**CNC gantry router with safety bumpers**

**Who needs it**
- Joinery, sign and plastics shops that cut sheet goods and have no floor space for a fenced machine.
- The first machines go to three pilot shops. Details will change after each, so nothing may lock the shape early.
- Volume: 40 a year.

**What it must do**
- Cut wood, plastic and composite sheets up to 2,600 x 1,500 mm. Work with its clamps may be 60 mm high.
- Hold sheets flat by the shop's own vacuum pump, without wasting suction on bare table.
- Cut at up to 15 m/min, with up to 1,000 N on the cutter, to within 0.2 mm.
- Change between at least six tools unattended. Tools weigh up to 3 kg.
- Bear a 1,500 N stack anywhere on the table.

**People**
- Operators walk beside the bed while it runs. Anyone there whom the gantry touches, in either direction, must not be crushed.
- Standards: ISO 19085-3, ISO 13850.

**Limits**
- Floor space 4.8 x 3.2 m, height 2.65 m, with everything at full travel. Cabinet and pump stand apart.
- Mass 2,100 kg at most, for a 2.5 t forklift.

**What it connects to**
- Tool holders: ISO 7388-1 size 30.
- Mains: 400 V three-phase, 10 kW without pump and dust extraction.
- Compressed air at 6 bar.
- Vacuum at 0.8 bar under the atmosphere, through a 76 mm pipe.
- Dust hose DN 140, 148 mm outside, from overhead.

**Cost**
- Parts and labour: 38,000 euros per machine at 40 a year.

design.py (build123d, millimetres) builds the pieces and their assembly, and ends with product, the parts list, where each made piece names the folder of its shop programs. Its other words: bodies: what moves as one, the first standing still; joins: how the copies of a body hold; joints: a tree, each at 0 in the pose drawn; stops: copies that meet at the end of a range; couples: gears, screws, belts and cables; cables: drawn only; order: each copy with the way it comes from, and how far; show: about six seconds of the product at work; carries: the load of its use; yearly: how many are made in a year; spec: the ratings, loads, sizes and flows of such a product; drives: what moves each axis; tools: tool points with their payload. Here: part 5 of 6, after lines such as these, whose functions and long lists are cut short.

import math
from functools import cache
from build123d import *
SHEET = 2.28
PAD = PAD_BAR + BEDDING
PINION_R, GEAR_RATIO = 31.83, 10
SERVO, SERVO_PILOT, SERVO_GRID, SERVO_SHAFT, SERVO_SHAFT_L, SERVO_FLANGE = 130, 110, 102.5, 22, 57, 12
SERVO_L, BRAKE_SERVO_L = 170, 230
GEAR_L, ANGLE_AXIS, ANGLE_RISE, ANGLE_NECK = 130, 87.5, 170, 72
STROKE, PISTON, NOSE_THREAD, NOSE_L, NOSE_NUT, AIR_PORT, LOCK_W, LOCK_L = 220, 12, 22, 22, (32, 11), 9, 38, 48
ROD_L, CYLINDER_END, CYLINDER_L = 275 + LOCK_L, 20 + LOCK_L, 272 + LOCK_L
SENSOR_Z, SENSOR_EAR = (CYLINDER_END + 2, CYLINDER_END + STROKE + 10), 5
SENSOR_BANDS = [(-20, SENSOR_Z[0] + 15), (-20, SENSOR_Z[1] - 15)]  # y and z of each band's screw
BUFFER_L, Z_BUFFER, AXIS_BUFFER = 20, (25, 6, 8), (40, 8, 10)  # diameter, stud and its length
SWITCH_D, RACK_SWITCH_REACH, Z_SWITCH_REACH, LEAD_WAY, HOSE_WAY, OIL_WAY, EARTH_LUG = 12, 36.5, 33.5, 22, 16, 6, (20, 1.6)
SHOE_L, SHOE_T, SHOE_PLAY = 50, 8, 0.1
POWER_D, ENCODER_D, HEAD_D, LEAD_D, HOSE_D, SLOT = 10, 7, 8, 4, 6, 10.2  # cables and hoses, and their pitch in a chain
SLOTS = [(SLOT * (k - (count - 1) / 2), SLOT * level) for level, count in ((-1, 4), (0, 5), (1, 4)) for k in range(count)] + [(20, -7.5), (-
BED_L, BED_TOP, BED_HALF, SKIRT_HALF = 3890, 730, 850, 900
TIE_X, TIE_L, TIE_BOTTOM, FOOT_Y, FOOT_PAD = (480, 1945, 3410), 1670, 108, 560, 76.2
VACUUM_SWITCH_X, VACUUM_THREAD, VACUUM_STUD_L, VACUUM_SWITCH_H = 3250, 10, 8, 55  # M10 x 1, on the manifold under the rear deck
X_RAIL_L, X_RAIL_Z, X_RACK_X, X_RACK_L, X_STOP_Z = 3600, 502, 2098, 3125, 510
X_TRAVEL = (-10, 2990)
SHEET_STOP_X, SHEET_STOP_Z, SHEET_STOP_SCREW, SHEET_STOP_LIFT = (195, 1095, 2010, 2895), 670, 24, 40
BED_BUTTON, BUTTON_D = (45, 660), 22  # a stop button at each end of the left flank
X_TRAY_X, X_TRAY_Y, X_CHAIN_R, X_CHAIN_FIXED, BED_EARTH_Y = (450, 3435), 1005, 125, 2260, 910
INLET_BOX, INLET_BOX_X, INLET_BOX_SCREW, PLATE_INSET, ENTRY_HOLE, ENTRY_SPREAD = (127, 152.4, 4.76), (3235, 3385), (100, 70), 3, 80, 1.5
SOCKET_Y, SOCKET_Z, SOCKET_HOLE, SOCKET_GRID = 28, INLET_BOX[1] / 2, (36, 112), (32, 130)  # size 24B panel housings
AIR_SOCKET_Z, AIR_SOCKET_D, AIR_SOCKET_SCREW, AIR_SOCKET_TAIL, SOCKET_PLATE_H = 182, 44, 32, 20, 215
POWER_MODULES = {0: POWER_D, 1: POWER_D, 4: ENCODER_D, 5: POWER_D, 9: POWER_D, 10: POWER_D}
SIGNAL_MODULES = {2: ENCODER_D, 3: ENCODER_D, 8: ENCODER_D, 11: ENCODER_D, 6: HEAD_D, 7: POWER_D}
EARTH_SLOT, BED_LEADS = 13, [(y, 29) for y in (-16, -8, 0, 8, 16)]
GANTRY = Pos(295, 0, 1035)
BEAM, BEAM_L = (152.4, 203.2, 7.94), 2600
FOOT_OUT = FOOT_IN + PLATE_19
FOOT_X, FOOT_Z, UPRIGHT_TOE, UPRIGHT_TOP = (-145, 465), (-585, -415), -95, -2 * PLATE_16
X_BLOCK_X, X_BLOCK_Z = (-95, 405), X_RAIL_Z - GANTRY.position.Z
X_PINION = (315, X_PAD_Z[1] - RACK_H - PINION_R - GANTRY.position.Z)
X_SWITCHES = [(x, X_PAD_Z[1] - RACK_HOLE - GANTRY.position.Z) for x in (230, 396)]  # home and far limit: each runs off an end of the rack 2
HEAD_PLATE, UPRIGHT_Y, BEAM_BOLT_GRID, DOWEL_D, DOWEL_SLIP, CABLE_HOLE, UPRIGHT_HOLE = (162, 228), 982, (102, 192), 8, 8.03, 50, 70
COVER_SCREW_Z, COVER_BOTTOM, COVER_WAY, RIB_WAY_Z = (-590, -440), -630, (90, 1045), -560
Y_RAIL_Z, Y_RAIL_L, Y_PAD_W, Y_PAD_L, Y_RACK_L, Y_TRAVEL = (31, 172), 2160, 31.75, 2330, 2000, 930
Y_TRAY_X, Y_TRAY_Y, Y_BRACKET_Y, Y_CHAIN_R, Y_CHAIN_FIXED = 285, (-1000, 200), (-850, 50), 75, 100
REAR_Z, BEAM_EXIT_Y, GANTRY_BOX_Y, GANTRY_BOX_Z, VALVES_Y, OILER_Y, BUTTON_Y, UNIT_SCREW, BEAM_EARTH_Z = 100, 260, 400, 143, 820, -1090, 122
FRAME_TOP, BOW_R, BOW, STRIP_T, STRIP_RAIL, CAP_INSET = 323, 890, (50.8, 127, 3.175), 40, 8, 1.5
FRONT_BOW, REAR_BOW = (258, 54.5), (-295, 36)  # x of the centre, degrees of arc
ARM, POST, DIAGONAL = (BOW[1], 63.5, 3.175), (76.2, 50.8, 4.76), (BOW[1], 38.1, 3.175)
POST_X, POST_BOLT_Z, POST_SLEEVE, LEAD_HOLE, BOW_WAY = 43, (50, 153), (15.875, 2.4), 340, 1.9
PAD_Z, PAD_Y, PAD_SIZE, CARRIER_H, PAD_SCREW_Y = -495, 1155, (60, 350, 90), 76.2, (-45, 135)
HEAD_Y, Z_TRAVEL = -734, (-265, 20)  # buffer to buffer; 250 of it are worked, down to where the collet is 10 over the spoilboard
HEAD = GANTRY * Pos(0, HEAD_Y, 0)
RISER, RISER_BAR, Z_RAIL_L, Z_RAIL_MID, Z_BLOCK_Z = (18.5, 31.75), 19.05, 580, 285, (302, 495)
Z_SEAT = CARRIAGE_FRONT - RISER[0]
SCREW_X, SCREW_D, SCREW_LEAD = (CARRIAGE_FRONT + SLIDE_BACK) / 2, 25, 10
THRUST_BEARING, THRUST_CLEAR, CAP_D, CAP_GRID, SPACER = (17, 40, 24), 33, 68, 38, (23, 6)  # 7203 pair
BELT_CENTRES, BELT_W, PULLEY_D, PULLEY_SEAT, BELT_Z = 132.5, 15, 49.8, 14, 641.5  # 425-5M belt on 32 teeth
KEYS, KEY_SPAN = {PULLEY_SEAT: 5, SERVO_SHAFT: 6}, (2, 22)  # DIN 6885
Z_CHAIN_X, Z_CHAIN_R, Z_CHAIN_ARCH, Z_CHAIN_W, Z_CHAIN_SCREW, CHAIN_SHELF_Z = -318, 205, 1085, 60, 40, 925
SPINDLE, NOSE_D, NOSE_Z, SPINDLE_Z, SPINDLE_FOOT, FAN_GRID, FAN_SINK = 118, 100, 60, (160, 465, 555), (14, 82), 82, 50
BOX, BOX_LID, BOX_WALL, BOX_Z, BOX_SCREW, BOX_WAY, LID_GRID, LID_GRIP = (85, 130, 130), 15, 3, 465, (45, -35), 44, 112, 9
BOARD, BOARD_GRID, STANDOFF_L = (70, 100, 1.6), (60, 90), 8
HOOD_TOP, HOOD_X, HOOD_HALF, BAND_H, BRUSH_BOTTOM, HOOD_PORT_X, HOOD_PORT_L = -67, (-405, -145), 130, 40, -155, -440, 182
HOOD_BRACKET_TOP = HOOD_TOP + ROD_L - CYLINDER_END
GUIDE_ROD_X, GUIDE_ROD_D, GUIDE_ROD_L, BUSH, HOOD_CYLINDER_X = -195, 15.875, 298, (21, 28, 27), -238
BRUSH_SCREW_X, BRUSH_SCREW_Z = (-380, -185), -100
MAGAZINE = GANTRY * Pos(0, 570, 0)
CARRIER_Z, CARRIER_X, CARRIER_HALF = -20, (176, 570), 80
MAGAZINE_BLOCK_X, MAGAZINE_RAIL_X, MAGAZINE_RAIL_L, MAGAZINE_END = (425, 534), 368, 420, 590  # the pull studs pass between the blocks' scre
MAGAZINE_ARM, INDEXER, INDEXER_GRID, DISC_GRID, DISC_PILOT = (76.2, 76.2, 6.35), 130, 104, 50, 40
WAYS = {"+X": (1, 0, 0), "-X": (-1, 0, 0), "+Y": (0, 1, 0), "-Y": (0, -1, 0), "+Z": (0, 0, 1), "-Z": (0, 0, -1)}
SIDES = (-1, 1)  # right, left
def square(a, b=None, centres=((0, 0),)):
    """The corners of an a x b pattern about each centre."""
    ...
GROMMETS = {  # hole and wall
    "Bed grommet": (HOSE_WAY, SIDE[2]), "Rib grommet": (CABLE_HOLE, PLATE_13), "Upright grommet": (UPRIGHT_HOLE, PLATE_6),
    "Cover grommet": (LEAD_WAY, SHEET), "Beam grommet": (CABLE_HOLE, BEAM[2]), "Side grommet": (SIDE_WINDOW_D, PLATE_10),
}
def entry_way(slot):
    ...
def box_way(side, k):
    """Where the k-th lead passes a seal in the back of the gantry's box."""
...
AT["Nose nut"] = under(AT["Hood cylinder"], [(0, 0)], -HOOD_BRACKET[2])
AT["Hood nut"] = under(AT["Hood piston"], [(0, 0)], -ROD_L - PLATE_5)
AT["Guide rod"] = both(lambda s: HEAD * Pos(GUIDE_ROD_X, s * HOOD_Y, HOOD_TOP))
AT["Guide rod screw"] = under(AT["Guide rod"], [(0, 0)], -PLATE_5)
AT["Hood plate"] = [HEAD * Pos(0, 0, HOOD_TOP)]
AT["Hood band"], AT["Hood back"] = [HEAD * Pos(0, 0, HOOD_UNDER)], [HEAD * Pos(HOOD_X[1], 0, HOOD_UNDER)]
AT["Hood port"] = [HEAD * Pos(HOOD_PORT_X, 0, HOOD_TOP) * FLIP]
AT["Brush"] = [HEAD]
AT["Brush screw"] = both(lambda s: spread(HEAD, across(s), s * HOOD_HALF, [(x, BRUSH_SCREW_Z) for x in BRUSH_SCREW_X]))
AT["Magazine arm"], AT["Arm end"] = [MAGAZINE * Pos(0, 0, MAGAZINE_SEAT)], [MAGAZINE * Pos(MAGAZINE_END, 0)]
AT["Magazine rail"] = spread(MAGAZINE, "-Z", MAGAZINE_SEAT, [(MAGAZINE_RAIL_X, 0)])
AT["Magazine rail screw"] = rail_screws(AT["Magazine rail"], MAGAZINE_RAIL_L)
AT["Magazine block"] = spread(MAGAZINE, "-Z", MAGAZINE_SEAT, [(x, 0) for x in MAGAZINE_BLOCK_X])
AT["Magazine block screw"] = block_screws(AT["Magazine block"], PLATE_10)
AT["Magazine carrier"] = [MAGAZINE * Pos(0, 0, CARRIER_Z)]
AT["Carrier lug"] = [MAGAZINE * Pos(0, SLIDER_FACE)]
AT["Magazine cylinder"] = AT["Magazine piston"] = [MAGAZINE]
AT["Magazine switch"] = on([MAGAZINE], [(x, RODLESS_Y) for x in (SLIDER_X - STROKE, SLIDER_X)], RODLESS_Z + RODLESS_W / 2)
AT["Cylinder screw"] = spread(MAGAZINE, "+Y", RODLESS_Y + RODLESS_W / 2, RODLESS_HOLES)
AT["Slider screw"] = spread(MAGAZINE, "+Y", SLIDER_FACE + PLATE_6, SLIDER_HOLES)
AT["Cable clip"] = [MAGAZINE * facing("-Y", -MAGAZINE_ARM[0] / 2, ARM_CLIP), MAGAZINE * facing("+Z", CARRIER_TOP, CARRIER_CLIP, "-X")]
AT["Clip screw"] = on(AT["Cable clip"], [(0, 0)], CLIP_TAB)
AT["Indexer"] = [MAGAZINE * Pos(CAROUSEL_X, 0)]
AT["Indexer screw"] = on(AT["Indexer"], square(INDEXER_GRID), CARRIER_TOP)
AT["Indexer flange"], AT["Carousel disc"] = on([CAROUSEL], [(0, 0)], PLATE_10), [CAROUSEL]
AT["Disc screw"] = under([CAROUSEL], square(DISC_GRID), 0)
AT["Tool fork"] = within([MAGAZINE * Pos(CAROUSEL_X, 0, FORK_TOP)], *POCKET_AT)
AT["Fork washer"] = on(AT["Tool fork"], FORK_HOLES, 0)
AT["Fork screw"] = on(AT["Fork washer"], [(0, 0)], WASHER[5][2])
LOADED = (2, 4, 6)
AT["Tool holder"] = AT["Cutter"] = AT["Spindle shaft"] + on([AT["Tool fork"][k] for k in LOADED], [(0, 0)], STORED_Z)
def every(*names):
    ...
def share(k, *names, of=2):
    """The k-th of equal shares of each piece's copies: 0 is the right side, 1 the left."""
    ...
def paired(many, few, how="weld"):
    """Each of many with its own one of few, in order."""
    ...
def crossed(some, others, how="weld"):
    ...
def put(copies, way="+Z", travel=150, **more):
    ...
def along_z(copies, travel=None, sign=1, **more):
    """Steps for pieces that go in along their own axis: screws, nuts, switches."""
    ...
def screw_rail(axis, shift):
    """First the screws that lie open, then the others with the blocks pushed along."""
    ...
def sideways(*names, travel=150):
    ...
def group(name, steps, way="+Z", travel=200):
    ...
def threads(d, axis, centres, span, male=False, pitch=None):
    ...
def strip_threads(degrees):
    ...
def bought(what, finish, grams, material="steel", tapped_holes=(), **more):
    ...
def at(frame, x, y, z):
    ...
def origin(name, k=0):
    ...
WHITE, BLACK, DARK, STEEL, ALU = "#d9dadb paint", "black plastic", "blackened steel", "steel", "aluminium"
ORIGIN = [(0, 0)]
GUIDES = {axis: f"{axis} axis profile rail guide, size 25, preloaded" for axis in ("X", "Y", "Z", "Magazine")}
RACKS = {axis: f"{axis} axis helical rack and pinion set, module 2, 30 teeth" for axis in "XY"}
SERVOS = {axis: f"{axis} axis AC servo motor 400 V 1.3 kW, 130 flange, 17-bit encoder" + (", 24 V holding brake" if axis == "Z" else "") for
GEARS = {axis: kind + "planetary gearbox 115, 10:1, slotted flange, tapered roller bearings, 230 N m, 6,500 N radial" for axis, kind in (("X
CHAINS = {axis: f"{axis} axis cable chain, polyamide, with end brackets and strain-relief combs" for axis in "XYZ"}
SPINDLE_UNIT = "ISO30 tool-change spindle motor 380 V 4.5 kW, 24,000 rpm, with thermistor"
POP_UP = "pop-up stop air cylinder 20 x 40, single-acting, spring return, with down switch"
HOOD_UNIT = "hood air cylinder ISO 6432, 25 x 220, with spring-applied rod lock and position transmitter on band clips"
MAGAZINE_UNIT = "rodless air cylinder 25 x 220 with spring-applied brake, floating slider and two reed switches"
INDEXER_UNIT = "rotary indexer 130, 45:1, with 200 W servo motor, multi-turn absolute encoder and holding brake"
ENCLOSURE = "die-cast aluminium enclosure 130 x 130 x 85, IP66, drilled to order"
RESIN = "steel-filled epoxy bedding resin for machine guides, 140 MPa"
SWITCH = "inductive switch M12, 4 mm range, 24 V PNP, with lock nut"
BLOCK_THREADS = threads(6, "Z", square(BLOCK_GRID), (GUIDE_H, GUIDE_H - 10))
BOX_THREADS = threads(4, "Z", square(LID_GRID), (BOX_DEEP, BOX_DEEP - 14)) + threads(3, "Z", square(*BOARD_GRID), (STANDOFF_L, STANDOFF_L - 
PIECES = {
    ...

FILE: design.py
    "Gantry box": bought(ENCLOSURE, WHITE, 420, ALU, BOX_THREADS), "Head box": bought(ENCLOSURE, WHITE, 400, ALU, BOX_THREADS), "Box lid": bought("lid with gasket for the " + ENCLOSURE, WHITE, 190, ALU),

    **{name: bought(f"membrane cable entry grommet, IP65, for a {hole} hole", "black rubber", round(hole ** 2 / 160), "rubber") for name, (hole, _, _) in SEALS.items()},
    **{name: bought(RESIN, "dark grey plastic", grams, "steel-filled epoxy") for name, grams in (("X rail bedding", 860), ("X rack bedding", 450), ("Y rail bedding", 520), ("Y rack bedding", 290), ("Block bedding", 17))},
    **{name: bought(f"rubber cable grommet for a {hole} hole", "black rubber", round(hole / 10), "rubber") for name, (hole, _) in GROMMETS.items()},
    "Earth lug": bought("earth ring terminal M6, 4 mm2, with toothed contact face", "nickel", 3, "copper"),
    "Riser hose": bought("suction hose 50 x 60 with wire spiral", "black rubber", 330, "rubber"), "Hose clip": bought("worm-drive hose clip 50-70, DIN 3017", "zinc steel", 28),
    "Levelling foot": bought("levelling foot M20, 100 base", "zinc steel", 1100, STEEL, threads(20, "Z", ORIGIN, (36, 140), True)),
    "Zone valve": bought("air-operated vacuum ball valve DN50, spring return, with sealed foot flange and hose tail", "grey plastic", 2400, "PVC"),
    "Vacuum switch": bought("adjustable vacuum switch M10 x 1, 0.2 to 0.9 bar, 24 V make contact, with lead", "brass", 110, "brass", threads(VACUUM_THREAD, "Z", ORIGIN, (0, -VACUUM_STUD_L), True, 1)),
    "Zone gasket": bought("foam sealing cord 7 x 7", "black rubber", 45, "foam"),
    "Sheet stop": bought(POP_UP, "dark grey paint", 240, ALU), "Stop pin": bought(POP_UP, STEEL, 125),
    "Front stop": bought("flanged " + POP_UP, "dark grey paint", 190, ALU), "Front stop pin": bought("flanged " + POP_UP, STEEL, 105),
    "Bed button": bought("emergency stop mushroom head, 22 mm, twist to release", "#c0281e plastic", 35, "PC", threads(BUTTON_D, "Z", ORIGIN, (0, -12), True, 1)),
    "Button contacts": bought("sealed contact block for an emergency stop head, two break contacts", BLACK, 40, "PA6", threads(BUTTON_D, "Z", ORIGIN, (0, 14), pitch=1)),
    "Tool setter": bought("tool length setter, 24 V contact", STEEL, 450),
    "Base socket": bought("keyed modular panel socket with gasket, size 24B, IP65, six modules, 500 V 35 A or signal, with earth contact", "grey paint", 340, ALU),
    "Air socket": bought("keyed multi-tube air coupling, 12 ways, panel mounted", "grey paint", 160, ALU),
    **{f"{axis} rail": bought(GUIDES[axis], STEEL, round(3.2 * length)) for axis, length in (("X", X_RAIL_L), ("Y", Y_RAIL_L), ("Z", Z_RAIL_L), ("Magazine", MAGAZINE_RAIL_L))},
    **{f"{axis} block": bought(GUIDES[axis], STEEL, 510, STEEL, BLOCK_THREADS) for axis in GUIDES},
    **{f"{axis} rack": bought(RACKS[axis], DARK, round(4.1 * length)) for axis, length in (("X", X_RACK_L), ("Y", Y_RACK_L))},
    **{f"{axis} pinion": bought(RACKS[axis], DARK, 500) for axis in RACKS},
    **{f"{axis} servo": bought(SERVOS[axis], "black paint", 6600 if axis == "Z" else 4900, ALU) for axis in SERVOS},
    **{f"{axis} rotor": bought(SERVOS[axis], STEEL, 2200) for axis in SERVOS},
    "X gearbox": bought(GEARS["X"], ALU, 8500, ALU, threads(8, "Y", square(SERVO_GRID, centres=[(0, ANGLE_AXIS)]), (ANGLE_RISE, ANGLE_RISE - 18))),
    "Y gearbox": bought(GEARS["Y"], ALU, 5200, ALU, threads(8, "Z", square(SERVO_GRID), (GEAR_L, GEAR_L - 18))),
    **{f"{axis} gear {part}": bought(GEARS[axis], STEEL, grams) for axis in GEARS for part, grams in (("output", 900), ("input", 600))},
    **{f"{axis} switch": bought(SWITCH, "nickel", 30, "brass", threads(SWITCH_D, "Z", ORIGIN, (0, -reach), True, 1)) for axis, reach in zip("XYZ", (RACK_SWITCH_REACH, RACK_SWITCH_REACH, Z_SWITCH_REACH))},
    **{f"{axis} buffer": bought(f"rubber buffer {d} x {BUFFER_L} with M{stud} stud", "black rubber", round(d * d / 32), "rubber", threads(stud, "Z", ORIGIN, (0, -deep), True))
       for axis, (d, stud, deep) in zip("XYZ", (AXIS_BUFFER, AXIS_BUFFER, Z_BUFFER))},
    **{f"{axis} chain": bought(CHAINS[axis], BLACK, grams, "PA6") for axis, grams in (("X", 2400), ("Y", 1400), ("Z", 1400))},
    **{f"{axis} chain shoe": bought(CHAINS[axis], BLACK, 55, "PA6", threads(5, "Z", SHOE_HOLES, (0, -SHOE_T))) for axis in "XY"}, "Z chain shoe": bought(CHAINS["Z"], BLACK, 42, "PA6"),
    "Valve island": bought("valve island: one 5/3, one 5/2 and two 3/2 solenoid valves, five coils 24 V 1 W", "dark grey paint", 700, ALU),
    "Oil pump": bought("central oil pump 24 V 20 W with level switch and three metered outlets", "grey paint", 1100, ALU),
    "Stop button": bought("emergency stop button in its box, two break contacts", "#c0281e plastic", 160, "PC"),
    "Front strip": bought("curved safety bumper 125 x 40 x 860, contact strip in skinned foam on an aluminium rail, 24 V 10 mA", "#1a181b plastic", 1300, ALU, strip_threads(FRONT_BOW[1])),
    "Rear strip": bought("curved safety bumper 125 x 40 x 570, contact strip in skinned foam on an aluminium rail, 24 V 10 mA", "#1a181b plastic", 900, ALU, strip_threads(REAR_BOW[1])),
    "Sensing pad": bought("safety bumper 90 x 60 x 350, contact strip in skinned foam on an aluminium rail, 24 V 10 mA", "#1a181b plastic", 550, ALU,
                          threads(6, "Z", [(s * x, 0) for x in PAD_SCREW_Y for s in SIDES], (0, 12))),
    "Ball screw": bought("ground ball screw 25 x 10 with flanged nut", STEEL, 2300, STEEL, threads(THRUST_BEARING[0], "Z", ORIGIN, SCREW_THREAD, True, 1)),
    "Ball nut": bought("ground ball screw 25 x 10 with flanged nut", STEEL, 480),
    "Foot bearing outer": {"bought": "BEARING 6002"}, "Foot bearing inner": {"bought": "BEARING 6002"},
    "Thrust bearing outer": bought("angular-contact ball bearing pair 7203 DB, sealed", STEEL, 85), "Thrust bearing inner": bought("angular-contact ball bearing pair 7203 DB, sealed", STEEL, 45),
    "Lock nut": bought("self-locking bearing nut GUK 17, M17 x 1", DARK, 20, STEEL, threads(THRUST_BEARING[0], "Z", ORIGIN, (0, LOCK_NUT_H), pitch=1)),
    **{name: bought(f"parallel key DIN 6885, {size} x {size} x 20", STEEL, size) for name, size in zip(("Screw key", "Motor key"), KEYS.values())},
    **{name: bought(f"toothed pulley 32-5M-15, bore {bore}, with keyway", ALU, 120, ALU, threads(5, "X", [(0, 16)], (20, bore / 2))) for name, bore in (("Screw pulley", PULLEY_SEAT), ("Motor pulley", SERVO_SHAFT))},
    "Z belt": bought("toothed belt 425-5M-15", "black rubber", 25, "rubber"),
    "Spindle body": bought(SPINDLE_UNIT, ALU, 11500, ALU, threads(6, "X", [(s * BOX_SCREW[0], BOX_Z + BOX_SCREW[1]) for s in SIDES], (-SPINDLE / 2, -SPINDLE / 2 + 12))
                           + threads(5, "Z", square(FAN_GRID), (SPINDLE_Z[1], SPINDLE_Z[1] - 12))),
    "Spindle nose": bought(SPINDLE_UNIT, DARK, 2600), "Spindle fan": bought("spindle rear unit: cooling fan 24 V 12 W, air-operated tool release, two clamp switches", "black paint", 1600, ALU),
    "Spindle terminal box": bought(SPINDLE_UNIT, "black paint", 400, ALU), "Spindle shaft": bought(SPINDLE_UNIT, STEEL, 4400),
    "Tool holder": bought("ISO 7388-1 size 30 ER32 collet holder with pull stud", STEEL, 650), "Cutter": bought("carbide-tipped router cutter 12 x 70", STEEL, 55),
    "Brush": bought("strip brush, nylon bristles in a steel back", BLACK, 350, "PA6",
                    [t for s in SIDES for t in threads(4, "Y", [(x, BRUSH_SCREW_Z) for x in BRUSH_SCREW_X], (s * (HOOD_HALF - SHEET), s * (HOOD_HALF - SHEET - 7)))]),
    "Hood cylinder": bought(HOOD_UNIT, ALU, 560, ALU, threads(NOSE_THREAD, "Z", ORIGIN, (0, -NOSE_L), True, 1.5)),
    "Hood sensor": bought(HOOD_UNIT, BLACK, 70, ALU, threads(3, "X", SENSOR_BANDS, (1, SENSOR_EAR))),
    "Hood piston": bought(HOOD_UNIT, STEEL, 230, STEEL, threads(10, "Z", ORIGIN, (-ROD_L, -ROD_L - 18), True, 1.25)),
    "Magazine cylinder": bought(MAGAZINE_UNIT, ALU, 1100, ALU), "Magazine switch": bought(MAGAZINE_UNIT, BLACK, 8, "PA6"),
    "Magazine piston": bought(MAGAZINE_UNIT, ALU, 380, ALU, threads(6, "Y", SLIDER_HOLES, (SLIDER_FACE, SLIDER_FACE - 12))),
    "Cable clip": bought("rubber-lined P-clip 11 x 12 for M5, DIN 3016", "zinc steel", 6),
    "Nose nut": bought("cylinder nose nut M22 x 1.5", "zinc steel", 42, STEEL, threads(NOSE_THREAD, "Z", ORIGIN, (0, NOSE_NUT[1]), pitch=1.5)),
    "Indexer": bought(INDEXER_UNIT, "black paint", 3900, ALU, threads(6, "Z", square(INDEXER_GRID), (CARRIER_Z, CARRIER_Z - 14))),
    "Indexer flange": bought(INDEXER_UNIT, STEEL, 900, STEEL, threads(6, "Z", square(DISC_GRID), (0, 14))),
}

BOXES_BY_NAME = ("Gantry box", "Head box")
BOX_PIECES = ("Box lid", "Box screw", "IO board", "Board screw", "Lid screw")
BOX_SEALS = (("Right box seal", "Left box seal", "Magazine seal"), ("Upper head seal", "Lower head seal", "Fan seal"))
POP_UPS = list(zip(every("Sheet stop", "Front stop"), every("Stop pin", "Front stop pin")))
X_SIDES = ("right", "left")
BODIES = {
    "bed": every("Tie"),
    "gantry": every("X block", "X block screw", "Foot plate", "Front web", "Rear web", "Upright skin", "Foot shelf", "Foot rib", "Drive cover", "Drive cover screw", "Chain foot", "X chain shoe", "X shoe screw",
                    "Upright head", "Beam foot", "Beam bolt", "Beam dowel", "X gearbox", "X gearbox washer", "X gearbox screw", "X servo", "X servo screw", "X switch", "Beam", "Beam end", "Y rail pad", "Y rail",
                    "Y rail screw", "Y rack pad", "Y rack", "Y rack screw", "Y stop block", "Y stop screw", "Y buffer", "Y tray bracket", "Y tray", "Y tray screw", "Y chain", "Y chain screw", "Y chain nut",
                    "Valve island", "Oil pump", "Stop button", "Unit screw", "Front bow", "Rear bow", "Front strip", "Rear strip", "Bow cap", "Strip screw", "Bumper arm", "Bumper diagonal",
                    "Bumper post", "Post sleeve", "Post bolt", "Pad rod", "Rod flange", "Pad carrier", "Sensing pad", "Pad screw", "Front pad bolt", "Rear pad bolt", "Rod bolt", "Rod nut", "Magazine arm",
                    "Arm end", "Magazine rail", "Magazine rail screw", "Magazine cylinder", "Gantry box", "Rib grommet", "Upright grommet", "Cover grommet", "Beam grommet",
                    "Block bedding", "Y rail bedding", "Y rack bedding", "End cover", "End cover screw", "Magazine switch", "Cylinder screw", *BOX_SEALS[0])
              + share(0, *BOX_PIECES, "Cable clip", "Clip screw") + share(1, "Earth lug", "Earth screw", of=3),
    "carriage": every("Y block", "Y block screw", "Carriage plate", "Side plate", "Side plate screw", "Z switch", "Motor shelf", "Y switch", "Y gearbox", "Y gearbox washer", "Y gearbox screw", "Y servo",
                      "Y servo screw", "Y chain shoe", "Y shoe screw", "Z riser", "Z rail", "Z rail screw", "Foot bearing block", "Foot block screw", "Foot bearing outer", "Top plate", "Top plate screw",
                      "Z buffer", "Thrust bearing outer", "Bearing cap", "Bearing cap screw", "Z servo", "Z servo screw", "Z belt", "Belt cover", "Belt cover screw", "Mast post", "Mast screw",
                      "Mast arm", "Gusset", "Collar yoke", "Dust collar", "Collar lug", "Collar screw", "Collar nut", "Chain shelf", "Z chain", "Z chain screw",
                      "Z servo washer", "Z servo nut", "Pinion guard", "Guard screw", "Side grommet") + share(2, "Earth lug", "Earth screw", of=3),
    "slide": every("Z block", "Z block screw", "Slide plate", "Nut housing", "Ball nut", "Ball nut screw", "Nut housing screw", "Spindle body", "Spindle nose", "Spindle fan",
                   "Spindle terminal box", "Spindle screw", "Fan screw", "Z chain shoe", "Z shoe screw", "Z shoe nut", "Hood bracket", "Hood bracket screw", "Guide bush", "Hood cylinder", "Head box",
                   "Hood sensor", "Band screw", "Nose nut", *BOX_SEALS[1]) + share(1, *BOX_PIECES),
    "spindle": ["Spindle shaft-1", "Tool holder-1", "Cutter-1"],
    "hood": every("Hood plate", "Hood band", "Hood back", "Hood port", "Brush", "Brush screw", "Guide rod", "Guide rod screw", "Hood piston", "Hood nut"),
    "magazine": every("Magazine block", "Magazine block screw", "Magazine carrier", "Carrier lug", "Magazine piston", "Slider screw", "Indexer", "Indexer screw") + share(1, "Cable clip", "Clip screw"),
    "carousel": every("Indexer flange", "Carousel disc", "Disc screw", "Tool fork", "Fork washer", "Fork screw") + every("Tool holder")[1:] + every("Cutter")[1:],
    **{f"{side} X pinion": share(k, "X pinion", "X gear output") for k, side in enumerate(X_SIDES)},
    **{f"{side} X rotor": share(k, "X rotor", "X gear input") for k, side in enumerate(X_SIDES)},
    "Y pinion": every("Y pinion", "Y gear output"), "Y rotor": every("Y rotor", "Y gear input"),
    "Z screw": every("Ball screw", "Foot bearing inner", "Thrust bearing inner", "Screw spacer", "Lock nut", "Screw key", "Screw pulley", "Screw pulley set screw"),
    "Z rotor": every("Z rotor", "Motor key", "Motor pulley", "Motor pulley set screw"),
    **{f"sheet stop {k + 1}": [pin] for k, (_, pin) in enumerate(POP_UPS)},
}

# Welds are MAG fillets; the manifold's and the inlet box's are tight all round. Screws on the moving parts are set with medium thread locker.
JOINS = [
    *paired("Foot pad", "Tie"), *paired("Leg", "Tie"), *paired("Stretcher", every("Tie")[:2]), *paired("Stretcher", every("Tie")[1:]), *paired("X tray bracket", "Tie"),
    *paired(every("Leg")[::2] + every("Leg")[1::2], "Side beam"), *crossed("Front member", "Side beam"), *crossed("Cross member", "Side beam"),
    *crossed("Joist", "Side beam"), *paired("X rail pad", "Side beam"),
    *crossed("Manifold", "Tie"), *paired(every("Manifold end", "Inlet plate"), "Manifold"), *paired("Inlet pipe", "Inlet plate"),
    *[join for cheek in ("Cheek", "Button cheek") for join in paired(cheek, every("Front panel", "End panel"))],
    *paired(every("Socket plate", "Gland plate"), "Inlet box"), *paired("Inlet seal", "Gland plate", "press"),
    *[join for resin, base in (("X rail", "X rail pad"), ("X rack", "X rail pad"), ("Y rail", "Y rail pad"), ("Y rack", "Y rack pad"), ("Block", "Foot plate")) for join in paired(f"{resin} bedding", base, "glue")],
    *paired("Riser hose", "Zone valve", "press"), *paired("Riser hose", "Vacuum port", "press"), *paired("Hose clip", "Riser hose", "clamp"),
    *paired("Vacuum port", "Table plate", "glue"), *paired("Zone gasket", "Table plate", "press"),
    *paired("Bed grommet", ["Side beam-1"] * 4 + ["Side beam-2", "Front member-1"], "press"), *paired("Upright grommet", ["Foot shelf-1", "Rear web-1", "Foot shelf-2", "Rear web-2"], "press"),
    *[join for grommet, wall in (("Rib", "Foot rib"), ("Cover", "Drive cover"), ("Beam", "Beam"), ("Side", "Side plate")) for join in paired(f"{grommet} grommet", wall, "press")],
    *[join for name in ("Front web", "Rear web", "Foot shelf", "Foot rib", "Upright head") for join in paired(name, "Foot plate")],
    *[join for name in ("Front web", "Rear web", "Upright head", "Foot shelf") for join in paired(name, "Upright skin")], ["Chain foot-1", "Foot rib-4", "weld"],
    *paired("Beam dowel", "Upright head", "press"), *paired(every("Beam foot", "Beam end", "Y rail pad", "Y rack pad", "Y tray bracket", "Magazine arm"), "Beam"),
    *paired("Arm end", "Magazine arm"), *paired("Carrier lug", "Magazine carrier"),
    *paired("Bow cap", every("Front bow", "Rear bow")), *[join for a in ("Bumper arm", "Bumper diagonal") for b in ("Front bow", "Rear bow", "Bumper post") for join in paired(a, b)],
    *paired("Post sleeve", "Bumper post"), *paired(every("Rod flange")[:2], "Pad rod"), *paired(every("Rod flange")[2:], "Pad rod"),
    *paired("Mast arm", "Mast post"), *paired("Gusset", "Mast post"), *paired("Gusset", "Mast arm"), *crossed("Collar yoke", "Mast arm"), *paired("Dust collar", "Collar yoke"),
    *paired("Collar lug", "Dust collar"), *crossed("Chain shelf", "Mast post"), *paired(every("Hood band", "Hood back", "Hood port"), "Hood plate"),
    *paired(every("X pinion", "Y pinion"), every("X gear output", "Y gear output"), "press"),
    *paired(every("X rotor", "Y rotor"), every("X gear input", "Y gear input"), "press"),  # gripped by the gearbox's own clamping hub
    ["Foot bearing outer-1", "Foot bearing block-1", "press"],  # a push fit in H7, in which the ring can creep along the axis
    ["Foot bearing inner-1", "Ball screw-1", "press"], ["Thrust bearing inner-1", "Ball screw-1", "press"],
    *[join for box, seals in zip(BOXES_BY_NAME, BOX_SEALS) for join in paired(every(*seals), box, "press")], *paired("Guide bush", "Hood bracket", "press"),
    ["Hood sensor-1", "Hood cylinder-2", "clamp"],
    ["Tool holder-1", "Spindle shaft-1", "press"],  # drawn into the taper by the spindle's sprung drawbar, and let go by air
    *paired("Cutter", "Tool holder", "press"),  # gripped by the holder's collet and nut
    *[[holder, f"Tool fork-{k + 1}", "snap"] for holder, k in zip(every("Tool holder")[1:], LOADED)],
]


def joint(name, kind, base, moves, where, way, **more):
    return {"name": name, "type": kind, "on": base, "moves": moves, "at": where, "axis": list(WAYS[way]), **more}


Y_RANGE = (-Y_TRAVEL - HEAD_Y, Y_TRAVEL - HEAD_Y)

JOINTS = [
    joint("X", "slide", "bed", "gantry", at(GANTRY, sum(X_BLOCK_X) / 2, 0, X_BLOCK_Z), "+X", range=list(X_TRAVEL)),
    joint("Y", "slide", "gantry", "carriage", at(HEAD, -PAD, 0, BEAM[1] / 2), "+Y", range=list(Y_RANGE)),
    joint("Z", "slide", "carriage", "slide", at(HEAD, Z_SEAT, 0, sum(Z_BLOCK_Z) / 2), "+Z", range=list(Z_TRAVEL), after={"hood": STROKE}),
    joint("spindle", "hinge", "slide", "spindle", origin("Spindle shaft"), "+Z"),
    joint("hood", "slide", "slide", "hood", at(HEAD, GUIDE_ROD_X, 0, HOOD_BRACKET_TOP), "+Z", range=[0, STROKE]),
    joint("magazine", "slide", "gantry", "magazine", origin("Magazine block"), "-X", range=[0, STROKE]),
    joint("carousel", "hinge", "magazine", "carousel", origin("Indexer flange"), "+Z"),
    *[joint(f"{side} X pinion", "hinge", "gantry", f"{side} X pinion", origin("X pinion", k), "+Y") for k, side in enumerate(X_SIDES)],
    *[joint(f"{side} X rotor", "hinge", "gantry", f"{side} X rotor", origin("X rotor", k), "+Z") for k, side in enumerate(X_SIDES)],
    joint("Y pinion", "hinge", "carriage", "Y pinion", origin("Y pinion"), "+Z"), joint("Y rotor", "hinge", "carriage", "Y rotor", origin("Y rotor"), "+Z"),
    joint("Z screw", "hinge", "carriage", "Z screw", origin("Screw spacer"), "+Z"), joint("Z rotor", "hinge", "carriage", "Z rotor", origin("Z rotor"), "+Z"),
    *[joint(f"sheet stop {k + 1}", "slide", "bed", f"sheet stop {k + 1}", at(place, 0, 0, 0), "+Z", range=[0, SHEET_STOP_LIFT]) for k, place in enumerate(AT["Stop pin"] + AT["Front stop pin"])],
]


def stops(name, ends, *pairs):
    return [{"joint": name, "at": end, "between": list(pair)} for end, pair in zip(ends, pairs * 2)]


PINION_TURN = math.degrees(1 / PINION_R)
COUPLES = [
    *[{"follows": f"{side} X pinion", "drive": "X", "ratio": -PINION_TURN, "between": share(k, "X pinion", "X rack"), "unit": True} for k, side in enumerate(X_SIDES)],
    *[{"follows": f"{side} X rotor", "drive": f"{side} X pinion", "ratio": SIDES[k] * GEAR_RATIO, "between": share(k, "X gear input", "X gear output"), "unit": True} for k, side in enumerate(X_SIDES)],
    {"follows": "Y pinion", "drive": "Y", "ratio": PINION_TURN, "between": every("Y pinion", "Y rack"), "unit": True},
    {"follows": "Y rotor", "drive": "Y pinion", "ratio": GEAR_RATIO, "between": every("Y gear input", "Y gear output"), "unit": True},
    {"follows": "Z screw", "drive": "Z", "ratio": -360 / SCREW_LEAD, "between": every("Ball screw", "Ball nut"), "unit": True},
    {"follows": "Z rotor", "drive": "Z screw", "between": every("Motor pulley", "Screw pulley"), "belt": "Z belt-1"},
]

# A servo gives 8.3 N m, 23 at its peak: 2,450 N through 10:1 and the pinion, 4,500 N through belt and screw. Air is at 6 bar.
# X's and Y's drives are limited to 18 N m: 5,300 N, or 170 N m and 5,700 N radial on a gearbox. Z's is limited to the 13 N m that the belt bears.
# X and Y could run at 45 m/min, and are safely limited to 18 for the bumpers: after a contact closes the gantry goes 9 mm in 30 ms and brakes in 4,
# and a strip's 32 of foam gives 16 beyond the 5 that close it. After a limit switch X stops in 7 of its 20 mm, Y in less than 10 of its 40.
# The controller sets the hood's height from the tool's length and the depth of cut, by the transmitter, and the rod locks hold it there.
DRIVES = [
    {"joint": "X", "by": share(0, "X servo", "X rotor"), "rated": 2 * 2450, "peak": 2 * 5300, "speed": 300},
    {"joint": "Y", "by": every("Y servo", "Y rotor"), "rated": 2450, "peak": 5300, "speed": 300},
    {"joint": "Z", "by": every("Z servo", "Z rotor"), "rated": 4500, "peak": 7000, "speed": 333, "brake": True},
    {"joint": "spindle", "by": ["Spindle body-1", "Spindle shaft-1"], "rated": 3.6, "peak": 7, "speed": 144000},
    {"joint": "hood", "by": ["Hood cylinder-1", "Hood piston-1"], "rated": 490, "peak": 490, "speed": 300, "brake": True},
    {"joint": "magazine", "by": every("Magazine cylinder", "Magazine piston"), "rated": 250, "peak": 290, "speed": 300, "brake": True},
    {"joint": "carousel", "by": every("Indexer", "Indexer flange"), "rated": 10, "peak": 30, "speed": 180, "brake": True},
    *[{"joint": f"sheet stop {k + 1}", "by": list(pair), "rated": 165, "peak": 165, "speed": 200} for k, pair in enumerate(POP_UPS)],
]


def poured(copies):
    return {"put": copies, "in_place": "poured"}


def under_adaptor(copies):
    """The Y gearbox's screws come down in front of and behind its motor adaptor, and in under it."""
    return [{"put": copies[2 * k:2 * k + 2], "path": [[0, 0, 35], [s * 32, 0, 0], [0, 0, 400]]} for k, s in enumerate(SIDES)]


def geared_drive(name, own, axis, way):
    """The gearbox goes in with its pinion from outside; its screws are tightened once the pinion lies in the rack."""
    back = tuple(-v for v in WAYS[way])
    gear = [put(own(f"{axis} gearbox", f"{axis} gear output", f"{axis} gear input"), way), put(own(f"{axis} pinion"), back, 40)]
    fixing = [step for kind in ("washer", "screw") for step in (along_z if axis == "X" else under_adaptor)(own(f"{axis} gearbox {kind}"))]
    return [*group(name, gear, way), *fixing, put(own(f"{axis} servo", f"{axis} rotor")), *along_z(own(f"{axis} servo screw"))]


def end_panel(k):
    name, inward = ("Front panel", "End panel")[k], ("+X", "-X")[k]
    steps = [put(name), put(share(k, "Cheek", "Button cheek"), inward), *along_z(share(k, "Bed button")), *along_z(share(k, "Button contacts"))]
    return group(name.lower(), steps, ("-X", "+X")[k])


def upright(k):
    side, name = across(SIDES[k]), X_SIDES[k] + " upright"
    own = lambda *names: share(k, *names)
    weldment = [put(own("Foot plate")), *[put(own(n), side) for n in ("Foot rib", "Foot shelf", "Rear web", "Front web", "Upright skin")], put(own("Upright head")), *[put(every("Chain foot"), "+X")] * k]
    pad = [put([f"Pad carrier-{k + 3}"], "+X"), *along_z(own("Rear pad bolt"))]
    small = [*along_z(own("Rib grommet", "Upright grommet")), *along_z(own("X switch"), 45)]
    return group(name, weldment + small + pad, side) + [poured(own("Block bedding"))] + along_z(own("X block screw")) + geared_drive(X_SIDES[k] + " X gear", own, "X", side)


def bumper(k):
    side, own = across(SIDES[k]), lambda *names: share(k, *names)
    caps = every("Bow cap")[2 * k:2 * k + 2] + every("Bow cap")[2 * k + 4:2 * k + 6]
    screws = every("Strip screw")[3 * k:3 * k + 3] + every("Strip screw")[3 * k + 6:3 * k + 9]
    frame = [put(own("Bumper post")), put(own("Post sleeve"), side), put(own("Bumper arm"), side), put(own("Bumper diagonal"), side), put(own("Front bow", "Rear bow"), side), put(caps, side)]
    return group(X_SIDES[k] + " bumper", frame + [put(own("Front strip", "Rear strip"), side), *along_z(screws, 70)], side) + along_z(own("Post bolt"))


def junction_box(k, way):
    own = lambda *names: share(k, *names)
    box = [put(BOXES_BY_NAME[k]), *along_z(every(*BOX_SEALS[k]), 6)]
    return [*group(BOXES_BY_NAME[k].lower(), box, way, 100), *along_z(own("Box screw")), put(own("IO board"), way, 100), *along_z(own("Board screw"))]


def earth(k):
    return along_z([f"Earth lug-{k + 1}"]) + along_z([f"Earth screw-{k + 1}"])


ORDER = [
    # The bed's weldment
    put("Tie"), put("Stretcher"), put(every("Foot pad", "X tray bracket"), "-Z", 40), put("Leg"), put("Manifold"), put("Manifold end", "-X"), put("Inlet plate", "+X"), put("Inlet pipe", "+X"),
    put("Side beam"), put(every("Front member", "Cross member", "Joist")), *sideways("X rail pad"), poured(every("X rail bedding", "X rack bedding")),
    *along_z("Foot nut"), put("Levelling foot", "-Z", 80), *along_z("Bed grommet"),
    # Vacuum and table
    put("Zone valve", travel=450), *along_z("Valve screw"), *along_z("Vacuum switch", 45), put("Riser hose", travel=320), put(every("Hose clip")[::2], travel=320), put(every("Hose clip")[1::2]),
    put("Table plate"), *along_z("Table washer"), *along_z("Table screw"), put("Vacuum port"), put("Zone gasket"),
    # Covers, rails and racks
    put(["Skirt right-1", "Skirt left-2"], "-Y"), put(["Skirt left-1", "Skirt right-2"], "+Y"), *along_z("Skirt screw"), *earth(0), put("Rear deck"),
    *end_panel(0), *end_panel(1), *along_z("Deck screw"), put(every("Front stop", "Front stop pin")), *along_z("Front stop screw"),
    *sideways("X rail", "X block"), *screw_rail("X", [200, 0, 0]), *sideways("X rack"), *along_z("X rack screw"),
    put(every("Sheet stop", "Stop pin"), "-Y"), put("Tool setter", "+Y"), *along_z("Flank screw"),
    put("X tray", "+Y", 200), *group("inlet tray", [put("Inlet tray"), *group("inlet", [put("Inlet box"), put("Socket plate", "+X"), put("Gland plate", "-X"), *along_z("Inlet seal")]), *along_z("Inlet box screw")], "+Y"),
    *along_z("X tray screw"), put(every("Base socket", "Air socket"), "+X"), *along_z("Socket screw"),
    # Gantry
    *upright(0), *upright(1), *along_z("X stop block", 80), *along_z("X stop screw"), *along_z("X buffer", 10),
    *[step for k in range(2) for step in group(X_SIDES[k] + " pad rod", [put(share(k, "Pad rod")), put([f"Rod flange-{k + 1}"], "+X"), put([f"Rod flange-{k + 3}"], "-X")], "-X")],
    *[{"put": share(k, "Rod bolt"), "path": [[-40, 0, 0], [0, s * 200, 0]]} for k, s in enumerate(SIDES)], *along_z("Rod nut"),
    *group("beam", [put("Beam"), put("Beam foot", "-Z"), *sideways("Beam end"), put("Y rail pad", "-X"), put("Y rack pad"), put(every("Y tray bracket", "Magazine arm"), "+X"), put("Arm end", "+X"),
                    poured(every("Y rail bedding", "Y rack bedding")), *along_z("Beam grommet", 30), *earth(1)]),
    *along_z("Beam bolt"), {"put": every("Beam dowel"), "path": [[0, 0, -60], [-300, 0, 0]]}, put(every("Y rail", "Y block"), "-X"), *screw_rail("Y", [0, 300, 0]), put("Y rack"), *along_z("Y rack screw"),
    *along_z("Y stop block", 80), *along_z("Y stop screw"), *along_z("Y buffer", 20),
    put("Y tray"), *along_z("Y tray screw"), put(every("Valve island", "Oil pump", "Stop button"), "+X"), *along_z("Unit screw"), *junction_box(0, "+X"),
    # Magazine
    put(every("Magazine rail", "Magazine block"), "-Z", 60), *screw_rail("Magazine", [-200, 0, 0]),
    put(every("Magazine cylinder", "Magazine piston", "Magazine switch"), "+Y", 80), *along_z("Cylinder screw"),
    {"group": "magazine", "steps": [put("Magazine carrier"), put("Carrier lug"), put(every("Indexer", "Indexer flange"), "-Z"), *along_z("Indexer screw")]},
    put(["@magazine"], "-Z", 80), *along_z("Magazine block screw"), *along_z("Slider screw"), *along_z("Cable clip"), *along_z("Clip screw"),
    *group("carousel", [put("Carousel disc"), put("Tool fork"), *along_z("Fork washer"), *along_z("Fork screw")], "-Z", 40), *along_z("Disc screw"),
    # Carriage
    put("Carriage plate", "-X"), *along_z("Y block screw"),
    *group("Y shelf", [put("Motor shelf"), *along_z("Y switch", 45), *earth(2)]), *sideways("Side plate"), *along_z("Side plate screw"), *along_z("Side grommet"),
    *geared_drive("Y gear", every, "Y", "+Z"), put("Pinion guard", "+X", 110), *along_z("Guard screw"),
    put("Z riser", "-X"), put(every("Z rail", "Z block"), "-X"), *screw_rail("Z", [0, 0, -110]), *along_z("Z switch", 45),
    *group("ball screw", [put(every("Ball screw", "Ball nut")), put("Nut housing", "-Z", 340), *along_z("Ball nut screw"),
                          *group("foot bearing", [put("Foot bearing block"), put(every("Foot bearing outer", "Foot bearing inner")), *along_z(every("Z buffer")[:2], 20)], "-Z", 60)], "-X"),
    *along_z("Foot block screw"),
    *group("Z drive", [put("Top plate"), put(every("Z servo", "Z rotor"), "-Z"), *along_z("Z servo washer"), *along_z("Z servo screw"), *along_z("Z servo nut"),
                       *along_z(every("Z buffer")[2:], 20)], travel=300), *along_z("Top plate screw"),
    put(every("Thrust bearing outer", "Thrust bearing inner")), put("Bearing cap"), *along_z("Bearing cap screw"), put("Screw spacer"), put("Lock nut"),
    put(every("Screw key", "Motor key"), "-X", 10), put(every("Screw pulley", "Motor pulley")), *along_z("Screw pulley set screw"), *along_z("Motor pulley set screw"),
    {"put": every("Z belt"), "in_place": "wound"},  # an endless belt, slipped over the flanges while the motor is slid in
    put("Belt cover"), *along_z("Belt cover screw"),
    # Slide, spindle and hood
    put("Slide plate", "-X"), *along_z("Z block screw"), *along_z("Nut housing screw"),
    put(every("Spindle body", "Spindle nose", "Spindle terminal box", "Spindle shaft"), "-X"), *along_z("Spindle screw"), put("Spindle fan", "-X"), *along_z("Fan screw", 110), *junction_box(1, "-X"),
    *group("spindle tool", [put(["Tool holder-1"]), put(["Cutter-1"], "-Z", 50)], "-Z", 90),
    put("Hood bracket", "-X"), *along_z("Hood bracket screw"), put("Guide bush", travel=40), put(every("Hood cylinder", "Hood piston", "Hood sensor"), travel=300), *along_z("Nose nut", 270), *along_z("Band screw", 200),
    *group("hood", [put("Hood plate"), put("Hood band", "-Z"), put("Hood back", "-Z"), put("Hood port"), put("Brush", "-Z"), *along_z("Brush screw")], "-Z", 40),
    *along_z("Hood nut", 20), put("Guide rod", travel=300), *along_z("Guide rod screw"),
    # Mast and chains
    *group("mast", [put("Mast post"), put("Chain shelf", "+X"), put("Mast arm"), *sideways("Gusset"), put("Collar yoke"), put("Dust collar"), put("Collar lug"), *along_z("Collar screw"), *along_z("Collar nut")], travel=300),
    *along_z("Mast screw"),
    *[step for axis in "XYZ" for step in ({"put": every(f"{axis} chain", f"{axis} chain shoe"), "in_place": "threaded"}, *along_z(f"{axis} chain screw"), *along_z(f"{axis} shoe screw"))],
    *along_z("X chain nut"), *along_z("Y chain nut"), *along_z("Z shoe nut"), *along_z("Box lid", 100), *along_z("Lid screw"),
    # Bumpers and tools
    *sideways("End cover"), *along_z("End cover screw"), *bumper(0), *bumper(1),
    put(share(0, "Pad carrier"), "-X"), *along_z("Front pad bolt"),
    *[step for k, s in enumerate(SIDES) for step in group(X_SIDES[k] + " drive cover", [put(share(k, "Drive cover")), *along_z(share(k, "Cover grommet"))], across(s), 150)],
    *along_z("Drive cover screw"), *along_z("Sensing pad", 100), *along_z("Pad screw"),
    *[step for n, k in enumerate(LOADED) for step in group(f"tool {n + 2}", [put([f"Tool holder-{n + 2}"]), put([f"Cutter-{n + 2}"], "-Z", 50)], tuple(round(v, 4) for v in AT["Tool fork"][k].x_axis.direction), 50)],
]

# Electrics. The cabinet, with the control desk and the air service unit, stands apart and is left out; all comes from it through the inlet box:
# one socket has a module for each of the six motors, the other three shielded encoder modules and three of 25 poles. Air has a 12-way coupling of its own.
# Rails:
#   400 V three-phase, 25 A, from the mains through switch, fuses, filter and two contactors in series: the spindle's inverter (16 A breaker), four servo drives (6 A each)
#   230 V, 2 A, from one phase after the contactors, with its own breaker: the indexer's drive
#   24 V, 10 A, from the cabinet's power supply: safety relay, and a 2 A electronic breaker in the cabinet for each feed that leaves it:
#     gantry board (1.2 A), head board (0.6 A), Z brake (1 A), indexer brake (0.3 A), the bed's switches. Each board has a 1.5 A fuse as well
#   5 V, 0.2 A, from each servo drive: its encoder
#   earth, 4 mm2, from the socket's earth contact to a screw of its own on bed, beam and carriage; each motor has its cable's earth core
#   air, 6 bar, from the service unit through a two-channel dump and soft-start valve with a pressure switch (5 bar) after it:
#     valve island (hood up and down, hood locks, magazine, tool release with taper blast), and straight from its manifold the spindle's seal and the magazine's brake;
#     sheet stops by solenoid valves in the cabinet. The zone valves' pilots branch off ahead of the dump valve, so the work stays held
#   oil, from the pump on the beam: the three pinions. Guide blocks and ball nut are greased at their nipples
# Loads and inputs:
#   spindle, 11 A: inverter with braking resistor and standstill output, "spindle" cable 4G1.5 shielded, with a pair for its thermistor.
#     Its fan (24 V, 0.5 A), its clamp switches and the hood's position transmitter (0 to 10 V): head board, "head" cable 12 x 0.5
#   X right, X left, Y and Z servos, 5 A and 15 A peak: a drive each, "power" cable 4G1.5 shielded; encoders: the same drive, "encoder" cable 3 x 2 x 0.25
#   Z brake: the Z drive's brake output, a pair in the Z power cable; it closes without power
#   indexer, 1.6 A: its drive, one hybrid cable for motor, brake and absolute encoder, which knows the pocket at power-up
#   home and far limit in series for X right, X left and Y; Z home, Z top limit (bridged while homing), oil level, magazine out, magazine back:
#     eight PNP inputs, through the gantry board and the "control" cable 25 x 0.34
#   five valve coils (42 mA each) and oil pump (0.85 A): relay outputs, fed by the same board, which has a diode across each
#   tool setter: probe input, its own lead. The five sheet stops' down switches: one input, in series on their own lead
#   vacuum switch on the manifold, closed from 0.4 bar under the atmosphere: one input, its own lead
#   interlocks: the magazine runs out only with the hood up and air pressure on; the tool is let go only at standstill with the magazine out;
#     X and Y move only with the magazine back, and the spindle starts only with the tool clamped, the stops down, a zone valve open and the vacuum switch closed;
#     if that switch opens during a cut, the axes and the spindle stop
#   stop buttons, two channels in series: control desk, handwheel, two on the bed (their own lead), two on the beam (gantry board and "control" cable);
#     two loops of four bumpers (8k2 end resistors), the same way. The safety relay watches them for breaks and cross shorts.
#     At once it brakes the axes and dumps the air, so that the hood's locks and the magazine's brake close and the stops sink; after 0.1 s it takes the servos' torque off
#     and closes their brakes. The inverter brakes the spindle (6.3 kJ into its resistor) in 4 s; after 5 s both contactors open. Restart needs a reset at the desk.

def on_body(body, frame):
    return lambda x, y, z, r=None: (body, (frame * Pos(x, y, z)).position, r)


B, G, C, S, M = on_body("bed", BED), on_body("gantry", GANTRY), on_body("carriage", HEAD), on_body("slide", HEAD), on_body("magazine", MAGAZINE)


def lay(corners, r, shift=(0, 0, 0)):
    """Points and directions along straight runs and round bends; shift is a cable's place in its bundle at the start."""
    ways, shift = [(b[1] - a[1]).normalized() for a, b in zip(corners, corners[1:])], Vector(shift)
    through = [(corners[0][0], corners[0][1] + shift, ways[0])]
    for (body, corner, own_r), a, b in zip(corners[1:], ways, ways[1:]):
        turn = a.get_angle(b)
        back = (own_r or r) * math.tan(math.radians(turn / 2))
        through.append((body, corner - a * back + shift, a))
        if turn > 0.1:
            shift = shift.rotate(Axis((0, 0, 0), a.cross(b)), turn)
            through.append((body, corner + b * back + shift, b))
    return through + [(corners[-1][0], corners[-1][1] + shift, ways[-1])]


def cable(d, *stretches, finish="black rubber"):
    """Stretches are laid ones, or corners that are bent to three diameters."""
    points = [p for s in stretches for p in (s if isinstance(s[0][2], Vector) else lay(s, 3.2 * d))]
    points = [p for p, last in zip(points, [None] + points) if not last or (p[1] - last[1]).length > 2]
    return {"d": d, "finish": finish, "through": [[body, [round(v, 1) for v in p], [round(v, 3) + 0.0 for v in way]] for body, p, way in points]}


# The cables' ways
BUNDLE_R, Y_TURN, MODULE_PITCH = 47, 165, 17
HEADER_TOP = STANDOFF_L + BOARD[2] + 7
MID_X, RISE_Y, REAR_X, BOARD_X = BEAM[0] / 2, X_TRAY_Y - 3, BEAM[0], BEAM[0] + HEADER_TOP

X_LOW, X_HIGH, Y_LOW, Y_HIGH = X_CHAIN_Z - X_CHAIN_R, X_CHAIN_Z + X_CHAIN_R - GANTRY.position.Z, Y_CHAIN_Z - Y_CHAIN_R, Y_CHAIN_Z + Y_CHAIN_R
SOCKET_X, SOCKET_MID, ENTRY_X = AT["Base socket"][0].position.X, TIE_BOTTOM + SHEET + SOCKET_Z, INLET_BOX_X[0]
X_WAY = [B(X_CHAIN_FIXED + 10, X_TRAY_Y, X_LOW), B(X_CHAIN_BEND - X_CHAIN_R, X_TRAY_Y, X_LOW, X_CHAIN_R), B(X_CHAIN_BEND - X_CHAIN_R, X_TRAY_Y, X_LOW + 2 * X_CHAIN_R, X_CHAIN_R),
         G(570, X_TRAY_Y, X_HIGH), G(570, X_TRAY_Y, RIB_WAY_Z), G(MID_X, X_TRAY_Y, RIB_WAY_Z), G(MID_X, X_TRAY_Y, -370, 600)]
UPRIGHT_WAY = [G(MID_X, UPRIGHT_Y, -110, 600), G(MID_X, UPRIGHT_Y, REAR_Z)]
BEAM_WAY = [G(MID_X, BEAM_EXIT_Y, REAR_Z), G(REAR_X + 10, BEAM_EXIT_Y, REAR_Z)]
Y_WAY = [G(Y_TRAY_X, Y_CHAIN_FIXED + 40, Y_LOW), G(Y_TRAY_X, Y_CHAIN_BEND - Y_CHAIN_R, Y_LOW, Y_CHAIN_R), G(Y_TRAY_X, Y_CHAIN_BEND - Y_CHAIN_R, Y_HIGH, Y_CHAIN_R),
         C(Y_TRAY_X, Y_TURN, Y_HIGH), C(Y_TRAY_X, Y_TURN, 290)]
MAST_WAY = [C(Y_TRAY_X, Y_TURN, 500), C(Y_TRAY_X, Y_TURN, 625), C(125, 0, 625), C(125, 0, 740), C(Z_CHAIN_REAR, 0, 870),
            C(Z_CHAIN_REAR, 0, Z_CHAIN_ARCH + Z_CHAIN_R, Z_CHAIN_R), C(Z_CHAIN_X, 0, Z_CHAIN_ARCH + Z_CHAIN_R, Z_CHAIN_R), S(Z_CHAIN_X, 0, BOX_Z + 170)]
PLUG_Z = {POWER_D: -55, ENCODER_D: -16}  # from a servo's end
PLUG_OUT = {POWER_D: 84, ENCODER_D: 72}  # where a lead ends, just inside its plug


def forward(*points):
    return [(*B(*p)[:2], Vector(-1, 0, 0)) for p in points]


def from_socket(side, module, way):
    """From a module of the inner or outer socket, through the inlet box and out of its seal."""
    y, z = X_TRAY_Y + way[0], SOCKET_MID + way[1]
    return forward((SOCKET_X, X_TRAY_Y + side * SOCKET_Y, SOCKET_MID + MODULE_PITCH * (module - 2.5)), (ENTRY_X + 10, y, z), (ENTRY_X - 20, y, z))


def from_air_socket(k):
    """Way 0 is the supply, in the middle; the others lie round it. Over the inlet box."""
    r, turn = 15 * (k > 0), math.radians(36 * k)
    y, z = X_TRAY_Y + r * math.cos(turn), SOCKET_MID - SOCKET_Z + AIR_SOCKET_Z + r * math.sin(turn)
    return forward((SOCKET_X - AIR_SOCKET_TAIL, y, z), (ENTRY_X - 20, y, z))


def from_base(slot, *more):
    """From its socket along the tray, through the X chain in one of its places, and on."""
    y, z = SLOTS[slot]
    if slot in POWER_MODULES or slot in SIGNAL_MODULES:
        side, modules = (-1, POWER_MODULES) if slot in POWER_MODULES else (1, SIGNAL_MODULES)
        start = from_socket(side, list(modules).index(slot), entry_way(slot))
    else:
        start = from_socket(1, -0.5, entry_way(slot)) if slot == EARTH_SLOT else from_air_socket(0)
    return start + forward((ENTRY_X - 400, X_TRAY_Y + y, X_LOW + z)) + lay(X_WAY + list(more), BUNDLE_R, (0, y, z))


def y_chain(slot):
    return lay(Y_WAY, BUNDLE_R, (SLOTS[slot][0], 0, SLOTS[slot][1]))


def to_head(slot, side):
    return from_base(slot, *UPRIGHT_WAY, *BEAM_WAY) + y_chain(slot) + lay(MAST_WAY, BUNDLE_R, (side * SLOT / 2, 0, 0))


def in_head_box(way, *heights):
    return [S(Z_CHAIN_X + way[0], way[1], BOX_Z + z) for z in heights]


def x_plug(side, d):
    y, z = side * (FOOT_OUT + ANGLE_AXIS), X_PINION[1] + ANGLE_RISE + SERVO_L + PLUG_Z[d]
    return [G(MID_X, side * RISE_Y, z), G(REAR_X + 10, side * RISE_Y, z), G(X_PINION[0] - PLUG_OUT[d] - 16, y, z), G(X_PINION[0] - PLUG_OUT[d], y, z)]


def head_plug(x, z, d):
    return [C(225, 135, z), C(205, 122, z), C(x, 122, z), C(x, PLUG_OUT[d], z)]


def into_beam(side, k, z, y):
    """The k-th lead from the gantry board, through a seal in the back of its box, and along the inside of the beam to y."""
    (dy, dz), out = box_way(side, k), REAR_X + 46
    pin_y, way_y, way_z = GANTRY_BOX_Y + side * 4 * k, GANTRY_BOX_Y + side * BOX_WAY + dy, GANTRY_BOX_Z + dz
    x, level = MID_X + 34 + 5 * (k // 4), 4.5 * (k % 4 - 1.5)
    way = [G(BOARD_X, pin_y, GANTRY_BOX_Z + z), G(out, pin_y, GANTRY_BOX_Z + z), G(out, way_y, way_z), G(x, way_y, way_z), G(x, y, REAR_Z + level)]
    return way, x, REAR_Z + level


def to_unit(y, k, z):
    way, _, high = into_beam(1 if y > GANTRY_BOX_Y else -1, k, z, y)
    return way + [G(REAR_X, y, high)]


def to_foot(side, k, z):
    """Down an upright to the drive's room."""
    way, _, _ = into_beam(side, k, z, side * (UPRIGHT_Y - 50))
    x = MID_X + 21 * (2 * (k % 2) - 1)
    return way + [G(x, side * UPRIGHT_Y, 45), G(x, side * UPRIGHT_Y, -60), G(x, side * RISE_Y, -380), G(x, side * RISE_Y, X_SWITCHES[0][1])]


def to_carriage(k, slot, *tail):
    way, _, high = into_beam(-1, k, -25, BEAM_EXIT_Y + 19)
    return cable(LEAD_D, way + [G(REAR_X + 40, BEAM_EXIT_Y + 19, high)], y_chain(slot), tail)


def from_valves(y, slot):
    low = REAR_Z - 5
    way = [G(REAR_X, VALVES_Y + y, low), G(MID_X + 25, VALVES_Y + y, low), G(MID_X + 25, VALVES_Y - 90, low - 35), G(MID_X + 25, BEAM_EXIT_Y + 110, low - 35)]
    return way + [G(MID_X + 25, BEAM_EXIT_Y + SLOTS[slot][1], REAR_Z - 15), G(REAR_X + 10, BEAM_EXIT_Y + SLOTS[slot][1], REAR_Z - 15)]


def bumper_leads(side):
    """Board, rear pad, front pad, front strip, rear strip: one loop."""
    y, pad_y, under_pad, frame = side * X_TRAY_Y, side * (X_TRAY_Y + 15), PAD_Z - PAD_SIZE[2] / 2, AT["Bumper diagonal"][side > 0]
    rear_x, front_x, low = FOOT_X[1] + 30, ROD_END - 30, RIB_WAY_Z - 21
    D = on_body("gantry", frame)
    strips = [on_body("gantry", AT[f"{name} bow"][side > 0] * bow_place(BOW_R, bow[1] - BOW_WAY)) for name, (bow, _) in zip(("Front", "Rear"), BOWS)]
    along_rod = lambda dy: [G(FOOT_X[0] - 10, y + dy, low + 10), G(FOOT_X[0] - 70, y + dy, PAD_Z - 14), G(ROD_END + 70, y + dy, PAD_Z - 14), G(ROD_END + 10, pad_y + dy, under_pad - 20),
                            G(front_x, pad_y + dy, under_pad - 20), G(front_x, pad_y + dy, under_pad)]
    to_rear = lambda dy: [G(FOOT_X[1] + 8, y + dy, low), G(FOOT_X[1] + 14, side * 1050 + dy, low), G(rear_x, side * 1075 + dy, low), G(rear_x, side * 1075 + dy, under_pad)]
    cover_x, cover_y = sum(FOOT_X) / 2 + COVER_WAY[0], side * COVER_WAY[1]
    loop = [G(cover_x, cover_y, low + 10), G(cover_x, cover_y, COVER_BOTTOM - 45), G(cover_x - 20, side * 1130, COVER_BOTTOM - 40, 150), G(cover_x - 60, side * 1220, COVER_BOTTOM - 5, 150), G(100, side * 1376, -490, 180), D(LEAD_HOLE, 0, -60), D(LEAD_HOLE, 0, 0)]
    return [
        cable(LEAD_D, to_foot(side, 1, -39) + [G(MID_X + 21, y - 3, low), *to_rear(-3)]),
        cable(LEAD_D, to_rear(3)[::-1] + along_rod(3)),
        cable(LEAD_D, along_rod(-3)[::-1] + loop[:1] + [G(cover_x, cover_y, COVER_BOTTOM + 10)]),
        cable(12, [G(cover_x, cover_y, COVER_BOTTOM + 10), *loop[1:]]),  # in a corrugated sleeve
        *[cable(LEAD_D, [D(LEAD_HOLE, 0, 0), D(LEAD_HOLE, 0, DIAGONAL[1] / 2), strip(0, 0, BOW[0] + 10), strip(0, 0, 0)]) for strip in strips],
    ]


def under_bed(start, k, *tail):
    """From the inlet under the skirt and up inside the bed; k is its place in the row."""
    (_, y, z), x, level = start[-1][1], ENTRY_X - 60 - 8 * k, 350 + 8 * k
    return start, [B(*start[-1][1]), B(x, y, z), B(x, 895, z), B(x, 895, 80), B(x, 700, 80), B(x, 700, level), *[B(px or x, py, pz or level) for px, py, pz in tail]]


def bed_lead(k):
    return from_socket(1, 5, BED_LEADS[k])


def to_stop_switch(x, side):
    """The last corners of a lead into a sheet stop; each has two, side by side over its hose."""
    return [(x + 2.2 * side, -690, 450), (x + 2.2 * side, -690, SHEET_STOP_Z + 3.5), (x + 2.2 * side, -BED_HALF, SHEET_STOP_Z + 3.5)]


def to_bed_button(k, dy):
    """Round the end of the left side beam and up behind its cheek."""
    x, z = BED_BUTTON
    corners = [(5, 700 + dy, 500), (5, 872 + dy, 500), (x, 872 + dy, 500), (x, 872 + dy, z - 17)]
    return [(BED_L - px if k else px, py, pz) for px, py, pz in corners]
